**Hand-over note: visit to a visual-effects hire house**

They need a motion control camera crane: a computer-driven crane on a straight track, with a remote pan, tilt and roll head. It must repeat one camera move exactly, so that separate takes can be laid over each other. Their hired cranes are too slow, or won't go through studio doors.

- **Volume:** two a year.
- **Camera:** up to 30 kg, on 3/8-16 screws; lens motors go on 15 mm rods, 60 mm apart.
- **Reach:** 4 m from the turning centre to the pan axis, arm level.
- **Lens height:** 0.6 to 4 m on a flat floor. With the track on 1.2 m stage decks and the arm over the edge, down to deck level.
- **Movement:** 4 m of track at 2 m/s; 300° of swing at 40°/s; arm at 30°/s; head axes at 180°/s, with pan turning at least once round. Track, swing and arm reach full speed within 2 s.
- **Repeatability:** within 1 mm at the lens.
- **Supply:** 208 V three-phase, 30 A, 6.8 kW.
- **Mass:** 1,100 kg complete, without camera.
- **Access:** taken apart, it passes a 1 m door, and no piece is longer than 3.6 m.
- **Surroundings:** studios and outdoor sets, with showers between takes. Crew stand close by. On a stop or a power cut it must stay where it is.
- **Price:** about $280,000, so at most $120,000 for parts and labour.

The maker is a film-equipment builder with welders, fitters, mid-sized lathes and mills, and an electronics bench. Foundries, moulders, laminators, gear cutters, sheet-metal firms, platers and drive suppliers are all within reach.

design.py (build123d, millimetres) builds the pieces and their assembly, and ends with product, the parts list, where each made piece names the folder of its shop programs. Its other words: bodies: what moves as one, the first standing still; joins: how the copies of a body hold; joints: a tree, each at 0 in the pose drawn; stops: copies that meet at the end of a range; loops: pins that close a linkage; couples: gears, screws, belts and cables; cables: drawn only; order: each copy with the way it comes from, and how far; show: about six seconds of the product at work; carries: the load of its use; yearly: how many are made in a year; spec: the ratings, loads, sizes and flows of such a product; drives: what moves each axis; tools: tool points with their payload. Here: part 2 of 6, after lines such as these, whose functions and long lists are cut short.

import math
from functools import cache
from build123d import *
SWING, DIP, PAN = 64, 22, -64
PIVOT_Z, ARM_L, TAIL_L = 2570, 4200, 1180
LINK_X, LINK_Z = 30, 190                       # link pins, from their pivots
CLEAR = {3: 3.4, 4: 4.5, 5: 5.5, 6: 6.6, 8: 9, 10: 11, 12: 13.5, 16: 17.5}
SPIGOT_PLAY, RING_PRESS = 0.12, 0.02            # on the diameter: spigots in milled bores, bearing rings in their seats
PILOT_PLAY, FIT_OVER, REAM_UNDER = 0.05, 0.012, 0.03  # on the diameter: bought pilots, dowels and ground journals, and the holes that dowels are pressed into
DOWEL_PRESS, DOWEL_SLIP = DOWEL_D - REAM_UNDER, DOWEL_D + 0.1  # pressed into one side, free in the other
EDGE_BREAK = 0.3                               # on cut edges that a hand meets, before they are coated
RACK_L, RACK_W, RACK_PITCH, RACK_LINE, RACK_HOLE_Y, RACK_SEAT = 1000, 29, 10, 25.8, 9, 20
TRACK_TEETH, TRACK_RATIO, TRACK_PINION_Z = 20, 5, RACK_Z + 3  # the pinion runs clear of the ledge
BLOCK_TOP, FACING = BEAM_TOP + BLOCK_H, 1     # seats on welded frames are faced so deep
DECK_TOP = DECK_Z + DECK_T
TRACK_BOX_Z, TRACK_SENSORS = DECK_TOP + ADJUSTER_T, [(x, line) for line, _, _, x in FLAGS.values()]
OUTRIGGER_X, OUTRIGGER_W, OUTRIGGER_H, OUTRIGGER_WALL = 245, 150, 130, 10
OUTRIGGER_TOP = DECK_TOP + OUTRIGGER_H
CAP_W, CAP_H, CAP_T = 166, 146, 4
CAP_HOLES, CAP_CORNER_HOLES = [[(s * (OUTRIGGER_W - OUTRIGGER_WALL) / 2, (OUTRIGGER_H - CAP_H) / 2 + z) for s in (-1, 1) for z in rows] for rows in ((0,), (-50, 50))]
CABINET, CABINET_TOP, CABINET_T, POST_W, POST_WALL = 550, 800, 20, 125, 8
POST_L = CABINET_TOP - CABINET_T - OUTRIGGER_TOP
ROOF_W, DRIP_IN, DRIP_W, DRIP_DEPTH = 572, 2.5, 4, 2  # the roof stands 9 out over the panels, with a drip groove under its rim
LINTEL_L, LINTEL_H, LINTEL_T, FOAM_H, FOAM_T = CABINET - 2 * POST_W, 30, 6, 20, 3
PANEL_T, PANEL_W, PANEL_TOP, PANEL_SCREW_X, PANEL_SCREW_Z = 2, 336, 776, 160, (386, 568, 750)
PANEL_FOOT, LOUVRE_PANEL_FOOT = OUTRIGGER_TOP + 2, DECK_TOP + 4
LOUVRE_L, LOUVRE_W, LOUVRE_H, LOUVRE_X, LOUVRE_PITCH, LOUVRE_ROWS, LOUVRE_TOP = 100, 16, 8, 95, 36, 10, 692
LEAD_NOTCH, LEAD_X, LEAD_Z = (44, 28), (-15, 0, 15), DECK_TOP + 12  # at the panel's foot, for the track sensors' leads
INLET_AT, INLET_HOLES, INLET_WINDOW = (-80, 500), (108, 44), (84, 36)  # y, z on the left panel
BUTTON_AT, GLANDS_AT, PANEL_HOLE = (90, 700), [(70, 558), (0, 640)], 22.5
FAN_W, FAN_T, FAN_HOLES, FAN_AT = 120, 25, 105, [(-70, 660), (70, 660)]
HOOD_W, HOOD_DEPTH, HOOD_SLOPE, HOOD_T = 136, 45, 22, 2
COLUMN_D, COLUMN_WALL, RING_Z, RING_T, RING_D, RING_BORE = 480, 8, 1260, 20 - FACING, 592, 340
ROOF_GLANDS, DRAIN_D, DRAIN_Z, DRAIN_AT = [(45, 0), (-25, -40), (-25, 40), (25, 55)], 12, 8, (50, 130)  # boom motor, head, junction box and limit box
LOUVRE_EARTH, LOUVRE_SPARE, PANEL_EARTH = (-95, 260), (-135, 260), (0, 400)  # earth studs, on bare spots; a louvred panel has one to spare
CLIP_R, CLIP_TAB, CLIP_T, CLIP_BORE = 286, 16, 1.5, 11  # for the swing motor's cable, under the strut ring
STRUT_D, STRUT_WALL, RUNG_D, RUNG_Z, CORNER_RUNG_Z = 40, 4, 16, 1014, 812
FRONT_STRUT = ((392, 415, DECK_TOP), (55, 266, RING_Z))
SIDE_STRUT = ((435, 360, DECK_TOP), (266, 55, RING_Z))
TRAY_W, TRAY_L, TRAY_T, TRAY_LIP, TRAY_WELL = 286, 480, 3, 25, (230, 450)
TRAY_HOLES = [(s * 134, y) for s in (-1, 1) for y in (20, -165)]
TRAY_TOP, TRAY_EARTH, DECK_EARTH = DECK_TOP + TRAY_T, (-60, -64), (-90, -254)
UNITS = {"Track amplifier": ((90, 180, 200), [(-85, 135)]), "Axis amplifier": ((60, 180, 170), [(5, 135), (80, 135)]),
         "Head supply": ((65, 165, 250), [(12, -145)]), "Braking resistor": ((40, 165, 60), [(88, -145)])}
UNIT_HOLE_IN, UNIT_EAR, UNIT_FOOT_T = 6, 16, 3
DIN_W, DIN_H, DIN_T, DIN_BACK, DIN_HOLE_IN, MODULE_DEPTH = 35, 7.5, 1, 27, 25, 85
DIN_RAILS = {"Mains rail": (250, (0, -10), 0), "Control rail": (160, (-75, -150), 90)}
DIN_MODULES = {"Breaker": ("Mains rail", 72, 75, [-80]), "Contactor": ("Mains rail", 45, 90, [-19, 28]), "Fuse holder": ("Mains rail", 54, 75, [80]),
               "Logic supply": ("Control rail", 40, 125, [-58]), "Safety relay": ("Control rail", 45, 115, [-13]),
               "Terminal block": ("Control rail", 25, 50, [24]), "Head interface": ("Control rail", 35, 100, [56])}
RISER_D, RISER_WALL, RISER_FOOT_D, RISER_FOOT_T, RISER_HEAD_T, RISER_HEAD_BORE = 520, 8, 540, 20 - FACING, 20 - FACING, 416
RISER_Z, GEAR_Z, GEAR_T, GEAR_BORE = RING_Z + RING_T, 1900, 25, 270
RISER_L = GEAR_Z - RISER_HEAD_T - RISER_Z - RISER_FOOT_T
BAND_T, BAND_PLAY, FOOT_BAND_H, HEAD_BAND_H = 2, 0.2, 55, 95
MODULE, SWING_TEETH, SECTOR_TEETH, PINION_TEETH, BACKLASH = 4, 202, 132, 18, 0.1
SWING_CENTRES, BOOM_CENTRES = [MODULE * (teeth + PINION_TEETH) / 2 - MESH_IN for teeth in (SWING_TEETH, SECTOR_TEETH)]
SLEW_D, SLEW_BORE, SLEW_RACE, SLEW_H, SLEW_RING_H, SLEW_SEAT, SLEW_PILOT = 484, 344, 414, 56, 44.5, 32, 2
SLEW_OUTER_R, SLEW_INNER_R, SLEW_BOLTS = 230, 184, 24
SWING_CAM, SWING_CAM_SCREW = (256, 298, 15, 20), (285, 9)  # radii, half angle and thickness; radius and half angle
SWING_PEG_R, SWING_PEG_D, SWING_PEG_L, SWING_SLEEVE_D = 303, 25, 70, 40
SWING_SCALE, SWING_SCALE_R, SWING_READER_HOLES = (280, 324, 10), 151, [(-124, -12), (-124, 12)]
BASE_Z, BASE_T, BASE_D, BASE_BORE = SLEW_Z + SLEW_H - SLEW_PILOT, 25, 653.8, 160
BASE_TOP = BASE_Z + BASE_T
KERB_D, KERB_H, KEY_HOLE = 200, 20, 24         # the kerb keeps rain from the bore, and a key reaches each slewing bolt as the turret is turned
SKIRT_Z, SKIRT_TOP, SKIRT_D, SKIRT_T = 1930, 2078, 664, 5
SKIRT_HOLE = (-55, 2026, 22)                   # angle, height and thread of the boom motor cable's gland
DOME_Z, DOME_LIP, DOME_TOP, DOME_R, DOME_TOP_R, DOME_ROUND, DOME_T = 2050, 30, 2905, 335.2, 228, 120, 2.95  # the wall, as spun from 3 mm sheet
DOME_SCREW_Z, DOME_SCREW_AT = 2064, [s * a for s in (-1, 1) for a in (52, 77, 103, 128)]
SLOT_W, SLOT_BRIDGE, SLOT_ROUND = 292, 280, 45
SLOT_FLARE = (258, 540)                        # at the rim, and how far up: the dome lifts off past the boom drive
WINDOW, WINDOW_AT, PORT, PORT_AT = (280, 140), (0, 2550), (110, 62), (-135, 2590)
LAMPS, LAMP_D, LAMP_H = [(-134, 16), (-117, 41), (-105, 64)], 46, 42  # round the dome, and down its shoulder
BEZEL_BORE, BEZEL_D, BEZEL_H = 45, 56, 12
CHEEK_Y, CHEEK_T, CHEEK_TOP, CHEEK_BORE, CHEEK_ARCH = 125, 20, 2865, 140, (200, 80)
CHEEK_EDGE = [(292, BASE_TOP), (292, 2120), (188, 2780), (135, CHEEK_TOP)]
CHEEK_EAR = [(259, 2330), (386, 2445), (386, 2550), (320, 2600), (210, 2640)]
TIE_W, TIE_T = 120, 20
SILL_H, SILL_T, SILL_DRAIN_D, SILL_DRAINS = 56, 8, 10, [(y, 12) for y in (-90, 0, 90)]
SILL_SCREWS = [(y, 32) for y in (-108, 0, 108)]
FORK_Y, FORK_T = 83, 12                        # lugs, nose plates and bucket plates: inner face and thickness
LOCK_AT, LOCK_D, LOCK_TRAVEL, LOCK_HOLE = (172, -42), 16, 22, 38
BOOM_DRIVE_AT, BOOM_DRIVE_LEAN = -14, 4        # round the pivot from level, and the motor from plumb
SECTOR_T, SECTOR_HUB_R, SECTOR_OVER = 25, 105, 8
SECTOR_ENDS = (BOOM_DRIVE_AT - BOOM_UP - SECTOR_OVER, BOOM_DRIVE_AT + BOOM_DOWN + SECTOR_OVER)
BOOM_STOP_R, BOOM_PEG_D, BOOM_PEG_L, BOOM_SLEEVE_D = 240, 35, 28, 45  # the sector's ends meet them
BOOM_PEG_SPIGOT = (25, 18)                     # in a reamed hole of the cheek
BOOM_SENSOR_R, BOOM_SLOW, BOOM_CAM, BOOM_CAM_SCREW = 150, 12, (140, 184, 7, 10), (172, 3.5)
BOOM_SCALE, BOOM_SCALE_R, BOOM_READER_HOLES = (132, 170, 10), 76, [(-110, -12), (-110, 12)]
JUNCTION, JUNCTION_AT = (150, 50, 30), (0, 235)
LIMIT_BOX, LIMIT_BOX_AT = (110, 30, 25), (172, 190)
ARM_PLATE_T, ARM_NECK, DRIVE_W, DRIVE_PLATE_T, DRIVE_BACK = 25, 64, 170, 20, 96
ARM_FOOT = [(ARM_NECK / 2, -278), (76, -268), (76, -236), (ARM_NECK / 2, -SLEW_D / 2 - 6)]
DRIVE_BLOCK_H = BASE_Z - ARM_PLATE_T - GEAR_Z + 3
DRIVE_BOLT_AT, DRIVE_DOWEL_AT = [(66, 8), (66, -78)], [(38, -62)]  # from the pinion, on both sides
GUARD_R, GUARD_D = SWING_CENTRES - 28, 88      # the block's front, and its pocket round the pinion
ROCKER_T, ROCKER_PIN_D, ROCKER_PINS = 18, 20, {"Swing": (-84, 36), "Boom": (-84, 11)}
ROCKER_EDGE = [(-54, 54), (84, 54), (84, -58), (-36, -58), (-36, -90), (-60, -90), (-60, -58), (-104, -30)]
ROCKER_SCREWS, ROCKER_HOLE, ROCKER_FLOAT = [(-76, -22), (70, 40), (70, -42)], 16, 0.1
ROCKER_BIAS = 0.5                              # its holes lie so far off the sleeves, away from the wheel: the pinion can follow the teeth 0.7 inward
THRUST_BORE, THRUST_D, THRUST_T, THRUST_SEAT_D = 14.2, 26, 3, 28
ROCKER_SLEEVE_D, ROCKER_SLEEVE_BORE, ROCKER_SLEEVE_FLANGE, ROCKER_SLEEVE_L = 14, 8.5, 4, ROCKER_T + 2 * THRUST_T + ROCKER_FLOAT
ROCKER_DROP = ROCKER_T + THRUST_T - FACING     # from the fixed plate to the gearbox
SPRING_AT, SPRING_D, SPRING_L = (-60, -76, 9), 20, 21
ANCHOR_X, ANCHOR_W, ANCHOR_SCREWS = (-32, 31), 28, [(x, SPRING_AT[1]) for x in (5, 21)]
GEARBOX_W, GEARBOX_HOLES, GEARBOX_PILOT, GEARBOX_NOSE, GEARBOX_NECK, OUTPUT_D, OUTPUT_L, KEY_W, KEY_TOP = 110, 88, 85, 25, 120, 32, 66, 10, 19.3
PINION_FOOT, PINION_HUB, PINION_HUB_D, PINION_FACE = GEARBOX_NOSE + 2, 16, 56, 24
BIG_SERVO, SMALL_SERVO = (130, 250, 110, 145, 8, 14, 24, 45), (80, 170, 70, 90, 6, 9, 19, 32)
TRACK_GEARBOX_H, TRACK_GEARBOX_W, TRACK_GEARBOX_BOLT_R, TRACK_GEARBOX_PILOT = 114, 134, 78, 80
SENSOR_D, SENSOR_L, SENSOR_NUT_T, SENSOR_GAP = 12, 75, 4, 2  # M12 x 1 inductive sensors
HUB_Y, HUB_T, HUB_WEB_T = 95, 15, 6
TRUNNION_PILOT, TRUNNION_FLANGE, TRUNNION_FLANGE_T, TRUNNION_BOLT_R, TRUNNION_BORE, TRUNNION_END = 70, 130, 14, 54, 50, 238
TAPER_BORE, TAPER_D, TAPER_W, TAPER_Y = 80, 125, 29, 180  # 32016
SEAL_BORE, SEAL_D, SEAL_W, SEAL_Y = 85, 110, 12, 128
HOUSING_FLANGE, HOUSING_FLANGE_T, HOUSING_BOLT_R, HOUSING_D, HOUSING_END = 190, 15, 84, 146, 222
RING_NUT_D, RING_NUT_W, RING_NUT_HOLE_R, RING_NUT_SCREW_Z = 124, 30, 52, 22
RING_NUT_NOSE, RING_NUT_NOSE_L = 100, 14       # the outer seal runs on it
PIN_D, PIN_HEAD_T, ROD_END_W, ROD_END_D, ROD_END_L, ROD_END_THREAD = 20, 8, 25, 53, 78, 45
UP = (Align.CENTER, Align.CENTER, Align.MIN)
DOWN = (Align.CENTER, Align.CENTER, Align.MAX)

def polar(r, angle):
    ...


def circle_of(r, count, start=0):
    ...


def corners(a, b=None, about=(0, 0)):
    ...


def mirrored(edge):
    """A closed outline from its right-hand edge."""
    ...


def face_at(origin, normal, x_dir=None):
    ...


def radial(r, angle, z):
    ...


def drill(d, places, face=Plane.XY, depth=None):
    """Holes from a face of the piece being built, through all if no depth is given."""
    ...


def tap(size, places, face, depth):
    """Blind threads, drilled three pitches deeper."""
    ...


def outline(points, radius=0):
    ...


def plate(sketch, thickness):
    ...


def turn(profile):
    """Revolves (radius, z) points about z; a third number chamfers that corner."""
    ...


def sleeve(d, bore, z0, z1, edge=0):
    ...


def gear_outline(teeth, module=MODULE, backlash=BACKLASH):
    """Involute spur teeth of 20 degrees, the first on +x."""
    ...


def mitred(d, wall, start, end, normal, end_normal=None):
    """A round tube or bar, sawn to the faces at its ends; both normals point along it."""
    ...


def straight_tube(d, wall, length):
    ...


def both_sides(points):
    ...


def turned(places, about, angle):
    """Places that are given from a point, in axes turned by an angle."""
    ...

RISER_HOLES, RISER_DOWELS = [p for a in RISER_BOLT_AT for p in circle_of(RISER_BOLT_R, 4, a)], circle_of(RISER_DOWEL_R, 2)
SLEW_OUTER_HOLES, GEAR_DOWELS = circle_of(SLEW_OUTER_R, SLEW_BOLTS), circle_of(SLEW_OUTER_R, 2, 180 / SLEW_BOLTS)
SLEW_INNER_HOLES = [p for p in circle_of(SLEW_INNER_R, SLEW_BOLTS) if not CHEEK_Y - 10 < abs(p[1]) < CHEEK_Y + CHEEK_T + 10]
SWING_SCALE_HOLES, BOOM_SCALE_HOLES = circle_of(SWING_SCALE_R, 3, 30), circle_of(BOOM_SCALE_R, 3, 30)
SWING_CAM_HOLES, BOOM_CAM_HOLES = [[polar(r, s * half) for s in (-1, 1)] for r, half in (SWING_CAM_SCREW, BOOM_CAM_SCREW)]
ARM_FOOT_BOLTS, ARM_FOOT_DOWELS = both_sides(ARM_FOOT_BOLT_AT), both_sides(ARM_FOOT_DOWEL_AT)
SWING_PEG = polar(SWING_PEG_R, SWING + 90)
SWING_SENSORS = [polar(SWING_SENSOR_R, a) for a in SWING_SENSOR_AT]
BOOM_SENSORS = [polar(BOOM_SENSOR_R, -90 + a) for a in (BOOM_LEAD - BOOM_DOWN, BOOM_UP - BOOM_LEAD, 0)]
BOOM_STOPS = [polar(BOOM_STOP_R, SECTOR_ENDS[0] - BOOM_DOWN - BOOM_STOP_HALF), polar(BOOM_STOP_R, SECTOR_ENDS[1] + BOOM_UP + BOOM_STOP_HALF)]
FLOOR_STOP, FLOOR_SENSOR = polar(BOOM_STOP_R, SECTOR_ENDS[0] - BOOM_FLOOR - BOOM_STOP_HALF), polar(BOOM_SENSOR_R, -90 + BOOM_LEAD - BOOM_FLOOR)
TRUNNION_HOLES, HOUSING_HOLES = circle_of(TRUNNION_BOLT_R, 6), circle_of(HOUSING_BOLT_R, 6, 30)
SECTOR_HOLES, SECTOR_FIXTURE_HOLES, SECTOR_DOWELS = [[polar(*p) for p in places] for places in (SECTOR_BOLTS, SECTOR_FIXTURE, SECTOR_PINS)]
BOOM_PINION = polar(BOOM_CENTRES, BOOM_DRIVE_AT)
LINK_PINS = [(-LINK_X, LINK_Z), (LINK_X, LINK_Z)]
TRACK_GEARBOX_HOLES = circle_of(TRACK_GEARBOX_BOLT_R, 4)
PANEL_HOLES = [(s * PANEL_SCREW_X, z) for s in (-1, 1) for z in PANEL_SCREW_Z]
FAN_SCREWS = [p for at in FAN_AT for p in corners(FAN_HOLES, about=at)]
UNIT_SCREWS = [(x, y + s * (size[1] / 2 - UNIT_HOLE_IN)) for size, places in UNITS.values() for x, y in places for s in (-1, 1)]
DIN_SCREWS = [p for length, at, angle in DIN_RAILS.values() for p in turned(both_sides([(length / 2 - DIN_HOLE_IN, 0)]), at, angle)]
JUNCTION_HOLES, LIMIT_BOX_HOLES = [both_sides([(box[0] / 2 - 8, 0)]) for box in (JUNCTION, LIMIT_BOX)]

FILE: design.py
def make_outrigger_cap():
    with BuildPart() as cap:
        with BuildSketch():
            with Locations((0, (OUTRIGGER_H - CAP_H) / 2)):
                RectangleRounded(CAP_W, CAP_H, 4)
        extrude(amount=CAP_T)
        drill(CLEAR[5], CAP_HOLES)
        drill(CLEAR[4], CAP_CORNER_HOLES)
    return cap.part


def make_post():
    """An angle with its corner on the origin."""
    along = CABINET / 2 - PANEL_SCREW_X
    with BuildPart() as post:
        plate(outline([(0, 0), (POST_W, 0), (POST_W, POST_WALL), (POST_WALL, POST_WALL), (POST_WALL, POST_W), (0, POST_W)]), POST_L)
        for face in (Plane.XZ, Plane.YZ):
            drill(5, [(along, z - OUTRIGGER_TOP) for z in PANEL_SCREW_Z], face, POST_WALL + 1)
    return post.part


def drip_line(inward=0):
    """The outer wall of the roof's drip groove, or a line so far inside it."""
    with BuildSketch(mode=Mode.PRIVATE) as line:
        RectangleRounded(ROOF_W - 2 * (DRIP_IN + inward), ROOF_W - 2 * (DRIP_IN + inward), 12 - DRIP_IN - inward)
    return line.sketch


def make_cabinet_top():
    """The roof of the electrics: what comes down the column drips off its rim, clear of the panels, and the cables pass in glands."""
    with BuildPart() as top:
        with BuildSketch():
            RectangleRounded(ROOF_W, ROOF_W, 12)
        extrude(amount=CABINET_T)
        with BuildSketch():
            add(drip_line())
            add(drip_line(DRIP_W), mode=Mode.SUBTRACT)
        extrude(amount=DRIP_DEPTH, mode=Mode.SUBTRACT)
        drill(22, ROOF_GLANDS[:2])
        drill(16, ROOF_GLANDS[2:])
    return top.part


def roof_strip(height, thickness):
    """Hangs from y = 0, between two posts."""
    with BuildPart() as strip:
        Box(LINTEL_L, height, thickness, align=(Align.CENTER, Align.MAX, Align.MIN))
    return strip.part


def make_lintel():
    return roof_strip(LINTEL_H, LINTEL_T)


def make_column():
    with BuildPart() as column:
        sleeve(COLUMN_D, COLUMN_D - 2 * COLUMN_WALL, 0, RING_Z - CABINET_TOP)
        for angle in DRAIN_AT:
            drill(DRAIN_D, [(0, 0)], radial(COLUMN_D / 2, angle, DRAIN_Z), 2 * COLUMN_WALL)
    return column.part


def make_strut_ring():
    with BuildPart() as ring:
        sleeve(RING_D, RING_BORE, 0, RING_T)
        drill(CLEAR[12], RISER_HOLES)
        drill(DOWEL_PRESS, RISER_DOWELS)
        drill(5, [(CLIP_R, -CLIP_TAB)])
    return ring.part


def make_cable_clip(bore=CLIP_BORE):
    """The cable runs along x."""
    with BuildPart() as clip:
        Box(12, CLIP_TAB + 6, CLIP_T, align=(Align.CENTER, Align.MIN, Align.MIN))
        with Locations(Plane.YZ * Pos(0, bore / 2 + 2)):
            Cylinder(bore / 2 + 1.8, 12)
            Hole(bore / 2)
        drill(CLEAR[5], [(0, CLIP_TAB)])
    return clip.part


def strut_ends(strut, sx=1, sy=1):
    return [Vector(sx * x, sy * y, z) for x, y, z in strut]


def rung_between(one, other, z):
    """Ends and end normals of a rung that touches two struts at height z."""
    centres = [a + (b - a) * ((z - a.Z) / (b.Z - a.Z)) for a, b in (one, other)]
    way, ends, normals = (centres[1] - centres[0]).normalized(), [], []
    for (a, b), centre, s in zip((one, other), centres, (1, -1)):
        axis = (b - a).normalized()
        normals.append((way - axis * way.dot(axis)).normalized())
        ends.append(centre + way * (s * (STRUT_D / 2 + 0.1) / way.dot(normals[-1])))
    return *ends, *normals


FRONT_RUNG = rung_between(strut_ends(FRONT_STRUT, -1), strut_ends(FRONT_STRUT), RUNG_Z)
SIDE_RUNG = rung_between(strut_ends(SIDE_STRUT, 1, -1), strut_ends(SIDE_STRUT), RUNG_Z)
LEFT_RUNG, RIGHT_RUNG = [rung_between(strut_ends(FRONT_STRUT, s), strut_ends(SIDE_STRUT, s), CORNER_RUNG_Z) for s in (1, -1)]


def make_front_strut():
    return mitred(STRUT_D, STRUT_WALL, *FRONT_STRUT, (0, 0, 1))


def make_side_strut():
    return mitred(STRUT_D, STRUT_WALL, *SIDE_STRUT, (0, 0, 1))


def make_front_rung():
    return mitred(RUNG_D, 0, *FRONT_RUNG)


def make_side_rung():
    return mitred(RUNG_D, 0, *SIDE_RUNG)


def make_left_corner_rung():
    return mitred(RUNG_D, 0, *LEFT_RUNG)


def make_right_corner_rung():
    return mitred(RUNG_D, 0, *RIGHT_RUNG)


LOUVRES = [(s * LOUVRE_X, PANEL_TOP - LOUVRE_TOP + LOUVRE_PITCH * k) for s in (-1, 1) for k in range(LOUVRE_ROWS)]
LOUVRE_PANEL_HOLES = [(-x, PANEL_TOP - z) for x, z in (*PANEL_HOLES, LOUVRE_EARTH, LOUVRE_SPARE)]


def make_louvre_panel():
    """Lies with y running down from its top edge."""
    with BuildPart() as hood:
        with BuildSketch():
            Rectangle(LOUVRE_L, LOUVRE_W)
        with BuildSketch(Plane.XY.offset(LOUVRE_H)):
            with Locations((0, LOUVRE_W / 2 - 0.1)):
                Rectangle(LOUVRE_L - 2 * LOUVRE_H, 0.2)
        loft(ruled=True)
    with BuildPart() as panel:
        Box(PANEL_W, PANEL_TOP - LOUVRE_PANEL_FOOT, PANEL_T, align=(Align.CENTER, Align.MIN, Align.MIN))
        with BuildSketch():
            with Locations((0, PANEL_TOP - LOUVRE_PANEL_FOOT)):
                RectangleRounded(*LEAD_NOTCH, 4)
        extrude(amount=PANEL_T, mode=Mode.SUBTRACT)
        drill(CLEAR[5], LOUVRE_PANEL_HOLES)
        with Locations(*[(x, y, PANEL_T - 0.15) for x, y in LOUVRES]):  # the sheet thins as it is drawn
            add(hood.part)
        with Locations(*LOUVRES):
            add(hood.part, mode=Mode.SUBTRACT)
    return panel.part


def make_lead_grommet():
    """Lies as the louvre panel does, about the middle of its notch."""
    with BuildPart() as grommet:
        for z, thickness, lip in ((-3, 3, 3), (0, PANEL_T, 0), (PANEL_T, 3, 3)):
            with BuildSketch(Plane.XY.offset(z)):
                RectangleRounded(LEAD_NOTCH[0] + 2 * lip, LEAD_NOTCH[1] + 2 * lip, 4 + lip)
            extrude(amount=thickness)
        split(bisect_by=face_at((0, LOUVRE_PANEL_FOOT - DECK_TOP, 0), (0, -1, 0)))
        drill(4, [(x, LOUVRE_PANEL_FOOT - LEAD_Z) for x in LEAD_X])
    return grommet.part


def side_panel():
    plate(outline(mirrored([(PANEL_W / 2, PANEL_FOOT), (PANEL_W / 2, PANEL_TOP)]), 3), PANEL_T)
    drill(CLEAR[5], [*PANEL_HOLES, PANEL_EARTH])


def make_inlet_panel():
    with BuildPart() as panel:
        side_panel()
        with BuildSketch():
            with Locations(INLET_AT):
                RectangleRounded(*INLET_WINDOW, 3)
        extrude(amount=PANEL_T, mode=Mode.SUBTRACT)
        drill(CLEAR[4], corners(*INLET_HOLES, INLET_AT))
        drill(PANEL_HOLE, [BUTTON_AT, *GLANDS_AT])
    return panel.part


def make_fan_panel():
    with BuildPart() as panel:
        side_panel()
        with BuildSketch():
            for y, z in FAN_AT:
                for step in range(-50, 51, 10):
                    with Locations((y, z + step)):
                        SlotOverall(round(2 * math.sqrt(57 ** 2 - step ** 2)) - 4, 6)
        extrude(amount=PANEL_T, mode=Mode.SUBTRACT)
        drill(CLEAR[4], FAN_SCREWS)
    return panel.part


def fold_angles(path):
    """At each corner; a turn to the left is positive."""
    ways = [Vector(b) - Vector(a) for a, b in zip(path, path[1:])]
    return [math.copysign(a.get_angle(b), a.cross(b).Z) for a, b in zip(ways, ways[1:])]


def folded(path, thickness, radius, width):
    """A strip folded along path, with its metal on the left; it runs along z from 0 to width."""
    with BuildLine(mode=Mode.PRIVATE) as line:
        FilletPolyline(*path, radius=[radius + thickness * (angle > 0) for angle in fold_angles(path)])
    edges = []
    for edge in line.edges():
        inner = [edge.position_at(t) + Vector(0, 0, 1).cross(edge.tangent_at(t)) * thickness for t in (0, 0.5, 1)]
        edges += [edge, Edge.make_line(inner[0], inner[2]) if edge.geom_type == GeomType.LINE else Edge.make_three_point_arc(*inner)]
    for end, (a, b) in ((path[0], path[:2]), (path[-1], path[-2:])):
        edges.append(Edge.make_line(end, Vector(end) + Vector(0, 0, 1).cross((Vector(b) - Vector(a)).normalized()) * thickness))
    return Solid.extrude(Face(Wire(edges)), (0, 0, width))


TRAY_PATH = [(-TRAY_L / 2, TRAY_LIP), (-TRAY_L / 2, 0), (TRAY_L / 2, 0), (TRAY_L / 2, TRAY_LIP)]


def make_tray():
    with BuildPart() as tray:
        add(Plane.YZ.offset(-TRAY_W / 2) * folded(TRAY_PATH, TRAY_T, TRAY_T + 1, TRAY_W))
        drill(CLEAR[6], TRAY_HOLES)
        drill(4, UNIT_SCREWS + DIN_SCREWS)
        drill(CLEAR[5], [TRAY_EARTH])
    return tray.part


def make_unit(name):
    """An electrical unit with a terminal strip on top, cooling ribs, and an ear at each end."""
    w, length, h = UNITS[name][0]
    with BuildPart() as unit:
        Box(w, length, UNIT_FOOT_T, align=UP)
        Box(w, length - 2 * UNIT_EAR, h - 10, align=UP)
        Box(w - 12, length - 2 * UNIT_EAR, h, align=UP)
        with Locations((w / 2, 0, 15)), GridLocations(0, 16, 1, 8):
            Box(12, 8, h - 35, align=UP, mode=Mode.SUBTRACT)
        drill(CLEAR[4], [(0, s * (length / 2 - UNIT_HOLE_IN)) for s in (-1, 1)])
    return unit.part


def make_din_rail(name):
    length, back, brim = DIN_RAILS[name][0], DIN_BACK / 2, DIN_W / 2
    section = mirrored([(back, 0), (back, DIN_H - DIN_T), (brim, DIN_H - DIN_T), (brim, DIN_H), (back - DIN_T, DIN_H), (back - DIN_T, DIN_T)])
    with BuildPart() as rail:
        extrude(Plane.YZ * outline(section), length / 2, both=True)
        drill(CLEAR[4], both_sides([(length / 2 - DIN_HOLE_IN, 0)]))
    return rail.part


def make_module(name):
    """Switchgear whose latches snap over the brims of a rail along x."""
    _, w, h, _ = DIN_MODULES[name]
    brim, under, barb, latch = DIN_W / 2, DIN_H - DIN_T, 0.8, 26
    channel = [(brim + 0.4, 0), (brim + 0.4, 4), (brim - barb, under - 0.4), (brim - barb, under), (brim, under), (brim, latch), (brim - 1, latch), (brim - 1, DIN_H)]
    with BuildPart() as module:
        with Locations((0, 0, 4)):
            Box(w, MODULE_DEPTH, h - 14, align=UP)
            Box(w - 4, MODULE_DEPTH - 12, h - 4, align=UP)
        extrude(Plane.YZ * outline(mirrored(channel)), w, both=True, mode=Mode.SUBTRACT)
        with GridLocations(0, DIN_W + 6, 1, 2):
            Box(w, 2, latch, align=UP, mode=Mode.SUBTRACT)
    return module.part


def make_earth_lug():
    with BuildPart() as lug:
        Cylinder(5, 1, align=UP)
        with Locations((-10, 0, 0)):
            Box(16, 6, 1, align=UP)
        with Locations((-14, 0, 3)):
            Cylinder(3, 10, rotation=(0, 90, 0))
        drill(5.3, [(0, 0)])
    return lug.part


def make_fan():
    with BuildPart() as fan:
        with BuildSketch():
            RectangleRounded(FAN_W, FAN_W, 6)
            Circle(FAN_W / 2 - 3, mode=Mode.SUBTRACT)
        extrude(amount=FAN_T)
        Cylinder(22, FAN_T, align=UP)
        with Locations((0, 0, FAN_T)), PolarLocations(0, 2, 45, 180):
            Box(FAN_W, 6, 3, align=DOWN)
        with Locations((0, 0, FAN_T / 2 - 2)), PolarLocations(37, 7):
            Box(34, 26, 1.5, rotation=(30, 0, 0))
        drill(CLEAR[4], corners(FAN_HOLES))
    return fan.part


def make_fan_hood():
    """Stands out along z from the panel, and is open only toward -y, the ground."""
    half = HOOD_W / 2
    side = lambda wall: outline([(-half - wall, wall), (half - 1.5 * wall, wall), (half - HOOD_SLOPE - wall, HOOD_DEPTH - wall), (-half - wall, HOOD_DEPTH - wall)])
    with BuildPart() as hood:
        extrude(Plane.YZ * side(0), half, both=True)
        extrude(Plane.YZ * side(HOOD_T), half - HOOD_T, both=True, mode=Mode.SUBTRACT)
        with Locations(*corners(FAN_HOLES)):
            Cylinder(5, 10, align=UP)
        drill(FAN_W - 4, [(0, 0)], depth=HOOD_T + 1)
        drill(4, corners(FAN_HOLES), depth=10)
    return hood.part


def make_bundle_plug():
    """Heavy-duty connector, latched: z out of the panel, the bundle leaves toward +x."""
    with BuildPart() as plug:
        Box(120, 58, 8, align=UP)
        Box(96, 52, 80, align=UP)
        Box(INLET_WINDOW[0] - 4, INLET_WINDOW[1] - 4, 20, align=DOWN)
        with Locations(Plane.YZ.offset(40) * Pos(0, 46)):
            Cylinder(32, 42, align=UP)
        drill(4, corners(*INLET_HOLES), depth=8)
    return plug.part


def panel_piece(head):
    """A button or gland for a 22.5 mm panel hole: head is its profile above the panel."""
    with BuildPart() as piece:
        turn([(0, -24), (11, -24), (11, 0), *head])
    return piece.part


def make_lamp():
    with BuildPart() as lamp:
        turn([(0, -20), (11, -20), (11, 0), (LAMP_D / 2, 0), (LAMP_D / 2, BEZEL_H), (LAMP_D / 2 - 2, BEZEL_H), (LAMP_D / 2 - 2, LAMP_H), (0, LAMP_H)])
        fillet(lamp.edges().sort_by(Axis.Z)[-1], 16)
    return lamp.part


def make_lamp_bezel():
    """Stretched over the lamp's foot."""
    with BuildPart() as bezel:
        turn([(BEZEL_BORE / 2, 0), (BEZEL_D / 2, 0), (BEZEL_D / 2, BEZEL_H, 3), (BEZEL_BORE / 2, BEZEL_H)])
    return bezel.part


def make_stop_button():
    return panel_piece([(15, 0), (15, 12), (9, 12), (9, 20), (20, 20), (20, 32, 4), (0, 32)])


def make_motor_gland():
    return panel_piece([(14, 0), (14, 24, 3), (0, 24)]) - Cylinder(7.5, 60)


def make_sensor():
    with BuildPart() as sensor:
        turn([(0, 0), (SENSOR_D / 2, 0), (SENSOR_D / 2, SENSOR_L - 12), (4.5, SENSOR_L - 12), (4.5, SENSOR_L), (0, SENSOR_L)])
    return sensor.part


# ---------------------------------------------------------------- bought drives
def servo_holes(servo):
    return circle_of(servo[3] / 2, 4, 45)


def make_servo_case(servo):
    """Flange on z = 0 and the body above it, with brake and encoder at its far end and one hybrid socket toward +x."""
    frame, length, pilot, _, bolt, flange, shaft, _ = servo
    with BuildPart() as case:
        with BuildSketch():
            RectangleRounded(frame, frame, 5)
        extrude(amount=flange)
        with BuildSketch():
            Rectangle(frame, frame)
            with Locations(*corners(frame)):
                Circle(frame * 0.25, mode=Mode.SUBTRACT)
        extrude(amount=length - 28)
        Cylinder(frame * 0.42, length, align=UP)
        Cylinder(pilot / 2, 3, align=DOWN)
        with Locations(Plane.YZ * Pos(0, length - 48)):
            Cylinder(13, frame / 2 + 22, align=UP)
        drill(CLEAR[bolt], servo_holes(servo))
        drill(shaft + 0.1, [(0, 0)], depth=length - 40)
        with Locations((0, 0, 25)):
            Cylinder(frame * 0.25 + 0.5, length * 0.4, align=UP, mode=Mode.SUBTRACT)
    return case.part


def make_servo_rotor(servo):
    frame, length, *_, shaft, shaft_l = servo
    r, core, top = shaft / 2, frame * 0.25, 24.9 + length * 0.4
    with BuildPart() as rotor:
        turn([(0, -shaft_l), (r, -shaft_l, 0.5), (r, 25.1), (core, 25.1), (core, top), (r, top), (r, length - 42), (0, length - 42)])
    return rotor.part


def make_track_gearbox():
    """In-line planetary gearbox, output down."""
    with BuildPart() as case:
        Box(TRACK_GEARBOX_W, TRACK_GEARBOX_W, 15, align=UP, rotation=(0, 0, 45))
        Cylinder(50, TRACK_GEARBOX_H, align=UP)
        Cylinder((TRACK_GEARBOX_PILOT - PILOT_PLAY) / 2, 4, align=DOWN)
        with Locations((0, 0, TRACK_GEARBOX_H)):
            Box(BIG_SERVO[0], BIG_SERVO[0], 22, align=DOWN)
        drill(CLEAR[8], TRACK_GEARBOX_HOLES, depth=15)
        drill(8, servo_holes(BIG_SERVO), Plane.XY.offset(TRACK_GEARBOX_H), 22)
        drill(BIG_SERVO[2], [(0, 0)], Plane.XY.offset(TRACK_GEARBOX_H), 4)
        drill(40.1, [(0, 0)])
        with Locations((0, 0, 20)):
            Cylinder(38, 40, align=UP, mode=Mode.SUBTRACT)
    return case.part


def make_track_gearbox_output():
    end, shaft = TRACK_PINION_Z - TRACK_BOX_Z, 12.52  # the pinion is shrunk on
    with BuildPart() as output:
        turn([(0, end), (shaft, end), (shaft, end + RACK_W), (20, end + RACK_W), (20, 20.1), (37, 20.1), (37, 45), (0, 45)])
        with Locations((0, 0, end + 2)):
            Box(15.7, 8, RACK_W - 4, align=(Align.MIN, Align.CENTER, Align.MIN))
    return output.part


def make_track_gearbox_input():
    with BuildPart() as hub:
        floor = TRACK_GEARBOX_H - BIG_SERVO[7] - 1
        turn([(0, 45.5), (24, 45.5), (24, 59.9), (20, 59.9), (20, TRACK_GEARBOX_H - 6), (BIG_SERVO[6] / 2, TRACK_GEARBOX_H - 6), (BIG_SERVO[6] / 2, floor), (0, floor)])
    return hub.part


GEARBOX_INPUT = face_at((GEARBOX_NECK, 0, -GEARBOX_W / 2), (1, 0, 0), (0, 0, 1))


def make_angle_gearbox():
    """Right-angle gearbox: output along +z from the mounting face, motor toward +x."""
    with BuildPart() as case:
        Box(GEARBOX_W, GEARBOX_W, GEARBOX_W, align=DOWN)
        chamfer(case.edges().filter_by(Axis.Z), 6)
        Cylinder((GEARBOX_PILOT - PILOT_PLAY) / 2, GEARBOX_NOSE, align=UP)
        with Locations((0, 0, -GEARBOX_W)):
            Cylinder(36, 6, align=DOWN)
        with Locations(GEARBOX_INPUT):
            Cylinder(36, GEARBOX_NECK - 30, align=DOWN)
            Box(SMALL_SERVO[0], SMALL_SERVO[0], 16, align=DOWN)
        drill(CLEAR[8], corners(GEARBOX_HOLES))
        drill(6, servo_holes(SMALL_SERVO), GEARBOX_INPUT, 16)
        drill(SMALL_SERVO[2], [(0, 0)], GEARBOX_INPUT, 4)
        drill(32.1, [(0, 0)], GEARBOX_INPUT, GEARBOX_NECK - 25)
        drill(40.1, [(0, 0)], depth=95)
        with Locations((0, 0, -20)):
            Cylinder(42, 56, align=DOWN, mode=Mode.SUBTRACT)
    return case.part


def make_angle_gearbox_output():
    with BuildPart() as output:
        turn([(0, -94), (20, -94), (20, -38), (41, -38), (41, -20.1), (20, -20.1), (20, PINION_FOOT), (OUTPUT_D / 2, PINION_FOOT), (OUTPUT_D / 2, OUTPUT_L, 1), (0, OUTPUT_L)])
        with Locations((0, 0, PINION_FOOT + 3)):
            Box(KEY_TOP - 0.3, KEY_W, OUTPUT_L - PINION_FOOT - 6, align=(Align.MIN, Align.CENTER, Align.MIN))
    return output.part


def make_angle_gearbox_input():
    with BuildPart() as hub:
        end, floor = 22 - GEARBOX_NECK, -SMALL_SERVO[7] - 1
        turn([(0, end), (16, end), (16, -6), (SMALL_SERVO[6] / 2, -6), (SMALL_SERVO[6] / 2, floor), (0, floor)])
    return hub.part


def make_pinion(teeth=True):
    with BuildPart() as pinion:
        with BuildSketch(Plane.XY.offset(PINION_HUB)):
            if teeth:
                add(gear_outline(PINION_TEETH))
            else:
                Circle(MODULE * (PINION_TEETH + 2) / 2)
        extrude(amount=PINION_FACE)
        Cylinder(PINION_HUB_D / 2, PINION_HUB, align=UP)
        drill(OUTPUT_D, [(0, 0)])
        Box(KEY_TOP, KEY_W, PINION_HUB + PINION_FACE, align=(Align.MIN, Align.CENTER, Align.MIN), mode=Mode.SUBTRACT)
        drill(6, [(0, PINION_HUB / 2)], Plane.YZ.offset(PINION_HUB_D / 2), 12)
    return pinion.part


def rocker(axis):
    """The gearbox lies on z = 0, and the fixed plate over its top."""
    pin = ROCKER_PINS[axis]
    with BuildPart() as lever:
        plate(outline([(ROCKER_EDGE[-1][0], pin[1] + ROCKER_PIN_D), *ROCKER_EDGE], 4), ROCKER_T)
        drill(GEARBOX_PILOT, [(0, 0)])
        drill(8, corners(GEARBOX_HOLES))
        drill(ROCKER_PIN_D + REAM_UNDER, [pin])
        drill(ROCKER_HOLE, [(x, y - ROCKER_BIAS) for x, y in ROCKER_SCREWS])
        drill(CLEAR[10], [(0, 0)], face_at(SPRING_AT, (-1, 0, 0)), ANCHOR_X[0] - SPRING_AT[0])
    return lever.part


def make_swing_rocker():
    return rocker("Swing")


def make_boom_rocker():
    return rocker("Boom")


def rocker_seat(axis, place, face):
    """The holes of the plate that a rocker lies on; place gives them in that plate's axes, and face is the height of the rocker's side."""
    drill(GEARBOX_PILOT + 3, place([(0, 0)]))
    drill(ROCKER_PIN_D - REAM_UNDER, place([ROCKER_PINS[axis]]))
    drill(8, place(ROCKER_SCREWS + ANCHOR_SCREWS))
    drill(THRUST_SEAT_D, place(ROCKER_SCREWS), Plane.XY.offset(face), FACING)


def make_spring_anchor():
    with BuildPart() as anchor:
        with Locations((ANCHOR_X[0], SPRING_AT[1])):
            Box(ANCHOR_X[1] - ANCHOR_X[0], ANCHOR_W, ROCKER_DROP, align=(Align.MIN, Align.CENTER, Align.MIN))
        drill(CLEAR[8], ANCHOR_SCREWS)
        tap(10, [(0, 0)], face_at((ANCHOR_X[0], *SPRING_AT[1:]), (-1, 0, 0)), 24)
    return anchor.part


def make_mesh_spring():
    """A pack of disc springs, at its fitted length."""
    return straight_tube(SPRING_D, (SPRING_D - 10.2) / 2, SPRING_L)


def make_thrust_washer():
    with BuildPart() as ring:
        sleeve(THRUST_D, THRUST_BORE, 0, THRUST_T, EDGE_BREAK)
    return ring.part


def make_rocker_sleeve():
    """Its shank ends on z = 0."""
    bore, shank, top = ROCKER_SLEEVE_BORE / 2, ROCKER_SLEEVE_D / 2, ROCKER_SLEEVE_L + ROCKER_SLEEVE_FLANGE
    with BuildPart() as post:
        turn([(bore, 0), (shank, 0, 0.3), (shank, ROCKER_SLEEVE_L), (THRUST_D / 2, ROCKER_SLEEVE_L, 0.3), (THRUST_D / 2, top, 0.3), (bore, top)])
    return post.part


# ---------------------------------------------------------------- riser and swing
def make_riser_shell():
    return straight_tube(RISER_D, RISER_WALL, RISER_L)


def riser_band(height):
    return straight_tube(RISER_D + BAND_PLAY + 2 * BAND_T, BAND_T, height)


def make_foot_band():
    return riser_band(FOOT_BAND_H)


def make_head_band():
    return riser_band(HEAD_BAND_H)


def make_riser_foot():
    with BuildPart() as foot:
        sleeve(RISER_FOOT_D, RING_BORE, 0, RISER_FOOT_T)
        drill(12, RISER_HOLES)
        drill(DOWEL_SLIP, RISER_DOWELS)
    return foot.part


def make_riser_head():
    with BuildPart() as head:
        sleeve(RISER_FOOT_D, RISER_HEAD_BORE, 0, RISER_HEAD_T)
        drill(12, SLEW_OUTER_HOLES)
        drill(DOWEL_PRESS, GEAR_DOWELS)
    return head.part

def make_swing_gear(teeth=True):
    with BuildPart() as gear:
        if teeth:
            plate(gear_outline(SWING_TEETH), GEAR_T)
        else:
            Cylinder(MODULE * (SWING_TEETH + 2) / 2, GEAR_T, align=UP)
        with BuildSketch(Plane.XY.offset(GEAR_T)):
            Circle((SLEW_D + SPIGOT_PLAY) / 2)
            Circle(SLEW_RACE / 2 - 2, mode=Mode.SUBTRACT)
        extrude(amount=-SLEW_PILOT, mode=Mode.SUBTRACT)
        drill(GEAR_BORE, [(0, 0)])
        drill(CLEAR[12], SLEW_OUTER_HOLES)
        drill(DOWEL_SLIP, GEAR_DOWELS)
        drill(4, SWING_SCALE_HOLES)
        drill(SWING_PEG_D - REAM_UNDER, [SWING_PEG])
        drill(8, turned(SWING_CAM_HOLES, (0, 0), SWING - 90))
    return gear.part


def sensor_cam(size, screw, holes):
    """An arc about the origin, with its middle on +x."""
    inner, outer, half, thickness = size
    with BuildPart() as cam:
        with BuildSketch():
            Circle(outer)
            Circle(inner, mode=Mode.SUBTRACT)
            Polygon((0, 0), polar(2 * outer, -half), polar(2 * outer, half), align=None, mode=Mode.INTERSECT)
            fillet(vertices().filter_by(lambda corner: abs(corner.Y) > 1), 3)
        extrude(amount=thickness)
        drill(CLEAR[screw], holes)
    return cam.part


def make_swing_target():
    return sensor_cam(SWING_CAM, 8, SWING_CAM_HOLES)


def make_boom_target():
    return sensor_cam(BOOM_CAM, 6, BOOM_CAM_HOLES)


def make_slewing_outer_ring():
    r, z = SLEW_RACE / 2 + 0.02, SLEW_H / 2
    with BuildPart() as ring:
        turn([(r, 0), (SLEW_D / 2, 0, 1), (SLEW_D / 2, SLEW_RING_H, 1), (r, SLEW_RING_H), (r, z + 8), (r + 8, z), (r, z - 8)])
        with Locations(*[(x, y, SLEW_RING_H) for x, y in SLEW_OUTER_HOLES]):
            CounterBoreHole(7, 10, SLEW_RING_H - SLEW_SEAT)
    return ring.part


def make_slewing_inner_ring():
    r, z, low = SLEW_RACE / 2, SLEW_H / 2, SLEW_H - SLEW_RING_H
    with BuildPart() as ring:
        turn([(SLEW_BORE / 2, low, 1), (r, low), (r, z - 8), (r + 8, z), (r, z + 8), (r, SLEW_H, 1), (SLEW_BORE / 2, SLEW_H, 1)])
        drill(12, circle_of(SLEW_INNER_R, SLEW_BOLTS), Plane.XY.offset(SLEW_H), 24)
    return ring.part


def encoder_scale(size, holes):
    with BuildPart() as scale_ring:
        sleeve(size[1], size[0], 0, size[2])
        drill(CLEAR[4], holes)
    return scale_ring.part


def encoder_reader(x0, x1, height, holes):
    """A read head that stands on z = 0 and is screwed from below."""
    with BuildPart() as reader:
        with Locations(((x0 + x1) / 2, 0)):
            Box(x1 - x0, 36, height, align=UP)
        drill(4, holes, depth=12)
    return reader.part


# ---------------------------------------------------------------- turret
def make_turret_base():
    with BuildPart() as base:
        sleeve(BASE_D, BASE_BORE, 0, BASE_T)
        with BuildSketch():
            Circle((SLEW_RACE + SPIGOT_PLAY) / 2)
            Circle(SLEW_BORE / 2 - 2, mode=Mode.SUBTRACT)
        extrude(amount=SLEW_PILOT, mode=Mode.SUBTRACT)
        drill(CLEAR[12], SLEW_INNER_HOLES + ARM_FOOT_BOLTS)
        drill(DOWEL_SLIP, ARM_FOOT_DOWELS)
        drill(KEY_HOLE, circle_of(SLEW_OUTER_R, 2))
        drill(SENSOR_D, SWING_SENSORS)
        drill(CLEAR[4], SWING_READER_HOLES)
        drill(5, turned(JUNCTION_HOLES, JUNCTION_AT, 0) + turned(LIMIT_BOX_HOLES, LIMIT_BOX_AT, 0))
    return base.part


def make_kerb():
    return straight_tube(KERB_D, (KERB_D - BASE_BORE) / 2, KERB_H)


def make_skirt():
    with BuildPart() as skirt:
        sleeve(SKIRT_D, SKIRT_D - 2 * SKIRT_T, 0, SKIRT_TOP - SKIRT_Z)
        for middle, width, z0, z1 in SKIRT_NOTCHES:
            half = math.degrees(math.asin(width / SKIRT_D))
            wedge = outline([(0, 0), polar(SKIRT_D, middle - half), polar(SKIRT_D, middle + half)])
            extrude(Pos(0, 0, z0 - SKIRT_Z) * wedge, z1 - z0, dir=(0, 0, 1), mode=Mode.SUBTRACT)
        drill(SKIRT_HOLE[2], [(0, 0)], radial(SKIRT_D / 2, SKIRT_HOLE[0], SKIRT_HOLE[1] - SKIRT_Z), 10)
        for angle in DOME_SCREW_AT:
            drill(5, [(0, 0)], radial(SKIRT_D / 2, angle, DOME_SCREW_Z - SKIRT_Z), 10)
    return skirt.part


SKIRT_NOTCHES = [(0, 2 * CHEEK_Y, BASE_TOP, SKIRT_TOP), (180, 2 * CHEEK_Y, BASE_TOP, SKIRT_TOP), (-90, ARM_NECK + 6, SKIRT_Z, BASE_Z + 1)]


def cheek(edge, outer):
    """What both cheeks share, about the boom pivot; outer is the height of the face that is spot-faced for the housing."""
    foot = BASE_TOP - PIVOT_Z
    with BuildSketch(mode=Mode.PRIVATE) as side:
        Polygon(*[(x, z - PIVOT_Z) for x, z in [*edge, *[(-x, z) for x, z in reversed(CHEEK_EDGE)]]], align=None)
        fillet(side.vertices().filter_by_position(Axis.Y, foot + 1, CHEEK_TOP), 25)
        with Locations((0, foot)):
            RectangleRounded(CHEEK_ARCH[0], 2 * CHEEK_ARCH[1], 30, mode=Mode.SUBTRACT)
    plate(side.sketch, CHEEK_T)
    drill(CHEEK_BORE, [(0, 0)])
    drill(HOUSING_FLANGE + 2, [(0, 0)], Plane.XY.offset(outer), FACING)
    drill(8, HOUSING_HOLES)
    drill(38, LINK_PINS)


def make_drive_cheek():
    with BuildPart() as side:
        cheek([*CHEEK_EDGE[:2], *CHEEK_EAR, *CHEEK_EDGE[2:]], CHEEK_T)
        rocker_seat("Boom", lambda places: turned([(x, -y) for x, y in places], BOOM_PINION, BOOM_DRIVE_LEAN - 90), CHEEK_T)
        drill(BOOM_PEG_SPIGOT[0], [*BOOM_STOPS, FLOOR_STOP])
        drill(24, [LOCK_AT])
    return side.part


def make_sensor_cheek():
    with BuildPart() as side:
        cheek(CHEEK_EDGE, 0)
        drill(SENSOR_D, [*BOOM_SENSORS, FLOOR_SENSOR])
        drill(CLEAR[4], BOOM_READER_HOLES)
    return side.part


def make_boom_peg():
    spigot, end = (BOOM_PEG_SPIGOT[0] - PILOT_PLAY) / 2, -BOOM_PEG_SPIGOT[1]
    with BuildPart() as peg:
        turn([(8, end), (spigot, end, 1), (spigot, 0), (BOOM_PEG_D / 2, 0, 0.5), (BOOM_PEG_D / 2, BOOM_PEG_L, 1.5), (8, BOOM_PEG_L)])
    return peg.part


def stop_sleeve(d, peg, length):
    """Its bore is drawn as sold, half a millimetre under its peg."""
    return straight_tube(d, (d - peg + 0.5) / 2, length)


def make_cheek_tie():
    with BuildPart() as tie:
        Box(TIE_W, 2 * CHEEK_Y, TIE_T, align=UP)
    return tie.part


def make_sill():
    """Braces the cheeks' feet across the dome's rear slot."""
    with BuildPart() as sill:
        Box(2 * CHEEK_Y, SILL_H, SILL_T, align=(Align.CENTER, Align.MIN, Align.MIN))
        drill(SILL_DRAIN_D, SILL_DRAINS)
        drill(8, SILL_SCREWS)
    return sill.part


TIE_Z = CHEEK_TOP - TIE_T - 10


def make_link_lug():
    with BuildPart() as lug:
        with BuildSketch():
            Polygon(*mirrored([(TIE_W / 2 - 3, LINK_Z - 27), (TIE_W / 2 - 3, TIE_Z - PIVOT_Z)]), align=None)
            fillet(vertices().group_by(Axis.Y)[0], 26)
        extrude(amount=FORK_T)
        drill(PIN_D, LINK_PINS)
    return lug.part


DOME_H = DOME_TOP - DOME_Z
DOME_LEAN = math.atan2(DOME_R - DOME_TOP_R, DOME_H - DOME_LIP)
DOME_CROWN_R = DOME_TOP_R - DOME_ROUND * math.tan(math.pi / 4 - DOME_LEAN / 2)


def dome_section(wall):
    """Half the dome's section, wall inside its outer face."""
    shift = wall * math.tan(DOME_LEAN / 2)
    with BuildSketch(mode=Mode.PRIVATE) as section:
        top_r = DOME_TOP_R - wall * math.tan(math.pi / 4 - DOME_LEAN / 2)
        Polygon((0, 0), (DOME_R - wall, 0), (DOME_R - wall, DOME_LIP - shift), (top_r, DOME_H - wall), (0, DOME_H - wall), align=None)
        fillet(section.vertices().group_by(Axis.Y)[-1].sort_by(Axis.X)[-1], DOME_ROUND - wall)
    return section.sketch


def lamp_seat(angle, down, depth=0):
    out, up = math.sin(math.radians(down)), math.cos(math.radians(down))
    return face_at((*polar(DOME_CROWN_R + (DOME_ROUND - depth) * out, angle), DOME_H - DOME_ROUND + (DOME_ROUND - depth) * up), (*polar(out, angle), up), (*polar(up, angle), -out))


def lamp_place(angle, down):
    """A lamp bears on the rim of its hole."""
    return Location(lamp_seat(angle, down, (PANEL_HOLE / 2) ** 2 / (2 * (DOME_CROWN_R / math.sin(math.radians(down)) + DOME_ROUND))))


def make_dome():
    with BuildPart() as dome:
        revolve(Plane.XZ * (dome_section(0) - dome_section(DOME_T)), Axis.Z)
        with BuildSketch():
            with GridLocations(SLOT_BRIDGE + DOME_R, 0, 2, 1):
                RectangleRounded(DOME_R, SLOT_W, SLOT_ROUND)
        extrude(amount=DOME_H, mode=Mode.SUBTRACT)
        extrude(Plane.YZ * outline([(-SLOT_FLARE[0], 0), (0, 0), (0, SLOT_FLARE[1]), (-SLOT_W / 2, SLOT_FLARE[1])]), DOME_R, dir=(1, 0, 0), mode=Mode.SUBTRACT)
        drill(LOCK_HOLE, [(LOCK_AT[0], PIVOT_Z + LOCK_AT[1] - DOME_Z)], Plane.XZ.offset(DOME_R), DOME_R)
        with BuildSketch(Plane.XZ):
            for size, (x, z) in ((WINDOW, WINDOW_AT), (PORT, PORT_AT)):
                with Locations((x, z - DOME_Z)):
                    SlotOverall(*size, rotation=90)
        extrude(amount=DOME_R, both=True, mode=Mode.SUBTRACT)
        for angle in DOME_SCREW_AT:
            drill(CLEAR[5], [(0, 0)], radial(DOME_R, angle, DOME_SCREW_Z - DOME_Z), 10)
        for lamp in LAMPS:
            drill(PANEL_HOLE, [(0, 0)], lamp_seat(*lamp), 10)
    return dome.part


SWING_PINION = (0, -SWING_CENTRES)
DRIVE_BOLTS, DRIVE_DOWELS = [turned(both_sides(places), SWING_PINION, 0) for places in (DRIVE_BOLT_AT, DRIVE_DOWEL_AT)]
DRIVE_EDGE = -SWING_CENTRES - DRIVE_BACK


def make_drive_arm():
    """Bolted and dowelled under the turret's base, it reaches over the swing gear; its neck is also the swing's stop."""
    with BuildPart() as arm:
        plate(outline(mirrored([(DRIVE_W / 2, DRIVE_EDGE), (DRIVE_W / 2, 40 - SWING_CENTRES), (ARM_NECK / 2, -SKIRT_D / 2 - 6), *ARM_FOOT]), 6), ARM_PLATE_T)
        drill(12, ARM_FOOT_BOLTS)
        drill(DOWEL_PRESS, ARM_FOOT_DOWELS)
        drill(CLEAR[12], DRIVE_BOLTS)
        drill(DOWEL_SLIP, DRIVE_DOWELS)
    return arm.part


def make_drive_block():
    """Spaces the plate from the arm, and keeps fingers from the pinion."""
    with BuildPart() as block:
        plate(outline(mirrored([(DRIVE_W / 2, DRIVE_EDGE), (DRIVE_W / 2, -GUARD_R)])), DRIVE_BLOCK_H)
        drill(GUARD_D, [SWING_PINION])
        drill(CLEAR[12], DRIVE_BOLTS)
        drill(DOWEL_PRESS, DRIVE_DOWELS)
    return block.part


def make_drive_plate():
    left, right, front = ROCKER_EDGE[-1][0], DRIVE_W / 2, 60 - SWING_CENTRES
    with BuildPart() as foot:
        plate(outline([(left, DRIVE_EDGE), (right, DRIVE_EDGE), (right, front), (left, front)], 6), DRIVE_PLATE_T)
        rocker_seat("Swing", lambda places: turned(places, SWING_PINION, 0), 0)
        drill(12, DRIVE_BOLTS)
        drill(DOWEL_SLIP, DRIVE_DOWELS)
    return foot.part


def socket_box(size, columns, rows, holes):
    with BuildPart() as box:
        Box(*size, align=UP)
        with Locations((0, 0, size[2])), GridLocations(20, 24, columns, rows):
            Cylinder(7, 10, align=UP)
        drill(CLEAR[5], holes)
    return box.part


def make_junction_box():
    return socket_box(JUNCTION, 6, 2, JUNCTION_HOLES)


def make_limit_box():
    return socket_box(LIMIT_BOX, 4, 1, LIMIT_BOX_HOLES)


def make_lock_body():
    """Index plunger: z points out of the cheek's outer face."""
    with BuildPart() as body:
        r = LOCK_D / 2 + 0.03
        turn([(r, -CHEEK_T), (12, -CHEEK_T), (12, 0), (16, 0), (16, 88), (r, 88), (r, 70), (12, 70), (12, 64 - LOCK_TRAVEL), (r, 64 - LOCK_TRAVEL)])
    return body.part


def make_lock_pin():
    with BuildPart() as pin:
        r, knob = LOCK_D / 2, 89 + LOCK_TRAVEL
        turn([(0, -CHEEK_T), (r, -CHEEK_T, 2), (r, 64), (11.5, 64), (11.5, 70), (r, 70), (r, knob), (16, knob), (28, knob + 12), (28, knob + 30, 6), (0, knob + 30)])
    return pin.part


# ---------------------------------------------------------------- boom pivot
def make_trunnion():
    seat, flange, journal, nut = HUB_Y - FACING, HUB_Y + TRUNNION_FLANGE_T, TAPER_BORE / 2, TAPER_Y + TAPER_W - 4
    with BuildPart() as trunnion:
        turn([(TRUNNION_BORE / 2, HUB_Y - 10, 2), (TRUNNION_PILOT / 2 - SPIGOT_PLAY / 2, HUB_Y - 10, 1), (TRUNNION_PILOT / 2 - SPIGOT_PLAY / 2, seat), (TRUNNION_FLANGE / 2 - SPIGOT_PLAY / 2, seat, 0.5),
              (TRUNNION_FLANGE / 2 - SPIGOT_PLAY / 2, flange, 1), (SEAL_BORE / 2, flange), (SEAL_BORE / 2, TAPER_Y - 4, 2), (journal, TAPER_Y - 4), (journal, nut),
              (journal - 1.5, nut), (journal - 1.5, nut + 4), (journal, nut + 4), (journal, TRUNNION_END, 1.5), (TRUNNION_BORE / 2, TRUNNION_END, 2)])
        drill(CLEAR[10], TRUNNION_HOLES)
    return trunnion.part


def make_bearing_housing():
    face, back, spigot, seat = CHEEK_Y + CHEEK_T - FACING, CHEEK_Y + CHEEK_T + HOUSING_FLANGE_T, CHEEK_BORE / 2 - SPIGOT_PLAY / 2, TAPER_D / 2 - 1.5 * RING_PRESS
    with BuildPart() as housing:
        turn([(SEAL_D / 2, SEAL_Y, 1), (spigot, SEAL_Y, 1), (spigot, face), (HOUSING_FLANGE / 2, face, 0.5), (HOUSING_FLANGE / 2, back, 1),
              (HOUSING_D / 2, back), (HOUSING_D / 2, HOUSING_END, 1), (seat, HOUSING_END, 1), (seat, TAPER_Y), (SEAL_D / 2, TAPER_Y)])
        drill(CLEAR[8], HOUSING_HOLES)
    return housing.part


def make_ring_nut():
    with BuildPart() as nut_ring:
        turn([(TAPER_BORE / 2, 0, 1), (RING_NUT_NOSE / 2, 0, 1), (RING_NUT_NOSE / 2, RING_NUT_NOSE_L), (RING_NUT_D / 2, RING_NUT_NOSE_L, 0.5),
              (RING_NUT_D / 2, RING_NUT_W, 2), (TAPER_BORE / 2, RING_NUT_W, 1)])
        drill(8.5, circle_of(RING_NUT_HOLE_R, 4, 45), Plane.XY.offset(RING_NUT_W), 8)
        drill(6, [(0, RING_NUT_SCREW_Z)], Plane.YZ.offset(RING_NUT_D / 2), 24)
    return nut_ring.part


def make_taper_cup():
    with BuildPart() as cup:
        turn([(52.02, 0), (TAPER_D / 2, 0, 1), (TAPER_D / 2, 22), (58.02, 22)])
    return cup.part


def make_taper_cone():
    with BuildPart() as cone:
        turn([(TAPER_BORE / 2, 2.2), (52.6, 2.2), (58, 22), (52, 25), (52, TAPER_W), (TAPER_BORE / 2, TAPER_W, 1)])
    return cone.part


def lip_seal(bore, d):
    r, rim = bore / 2, d / 2 + 0.15
    with BuildPart() as seal:
        turn([(r + 0.5, 0), (rim, 0), (rim, SEAL_W), (rim - 3, SEAL_W), (rim - 3, 3), (r + 3.5, 3), (r + 2.5, 9), (r - 0.3, 8), (r + 0.5, 5)])
    return seal.part


def make_sector(teeth=True):
    (low, high), tip = SECTOR_ENDS, MODULE * (SECTOR_TEETH + 2) / 2
    with BuildPart() as sector:
        with BuildSketch():
            if teeth:
                add(gear_outline(SECTOR_TEETH))
            else:
                Circle(tip)
            Polygon((0, 0), polar(2 * tip, low), polar(2 * tip, high), align=None, mode=Mode.INTERSECT)
            Circle(SECTOR_HUB_R)
        extrude(amount=SECTOR_T)
        drill(TRUNNION_FLANGE, [(0, 0)])
        drill(LOCK_D + 0.5, [LOCK_AT])
        drill(CLEAR[6], SECTOR_FIXTURE_HOLES)
        drill(DOWEL_SLIP, SECTOR_DOWELS)
        with Locations(*[(x, y, SECTOR_T) for x, y in SECTOR_HOLES]):
            CounterBoreHole(CLEAR[12] / 2, 10, 12)
    return sector.part
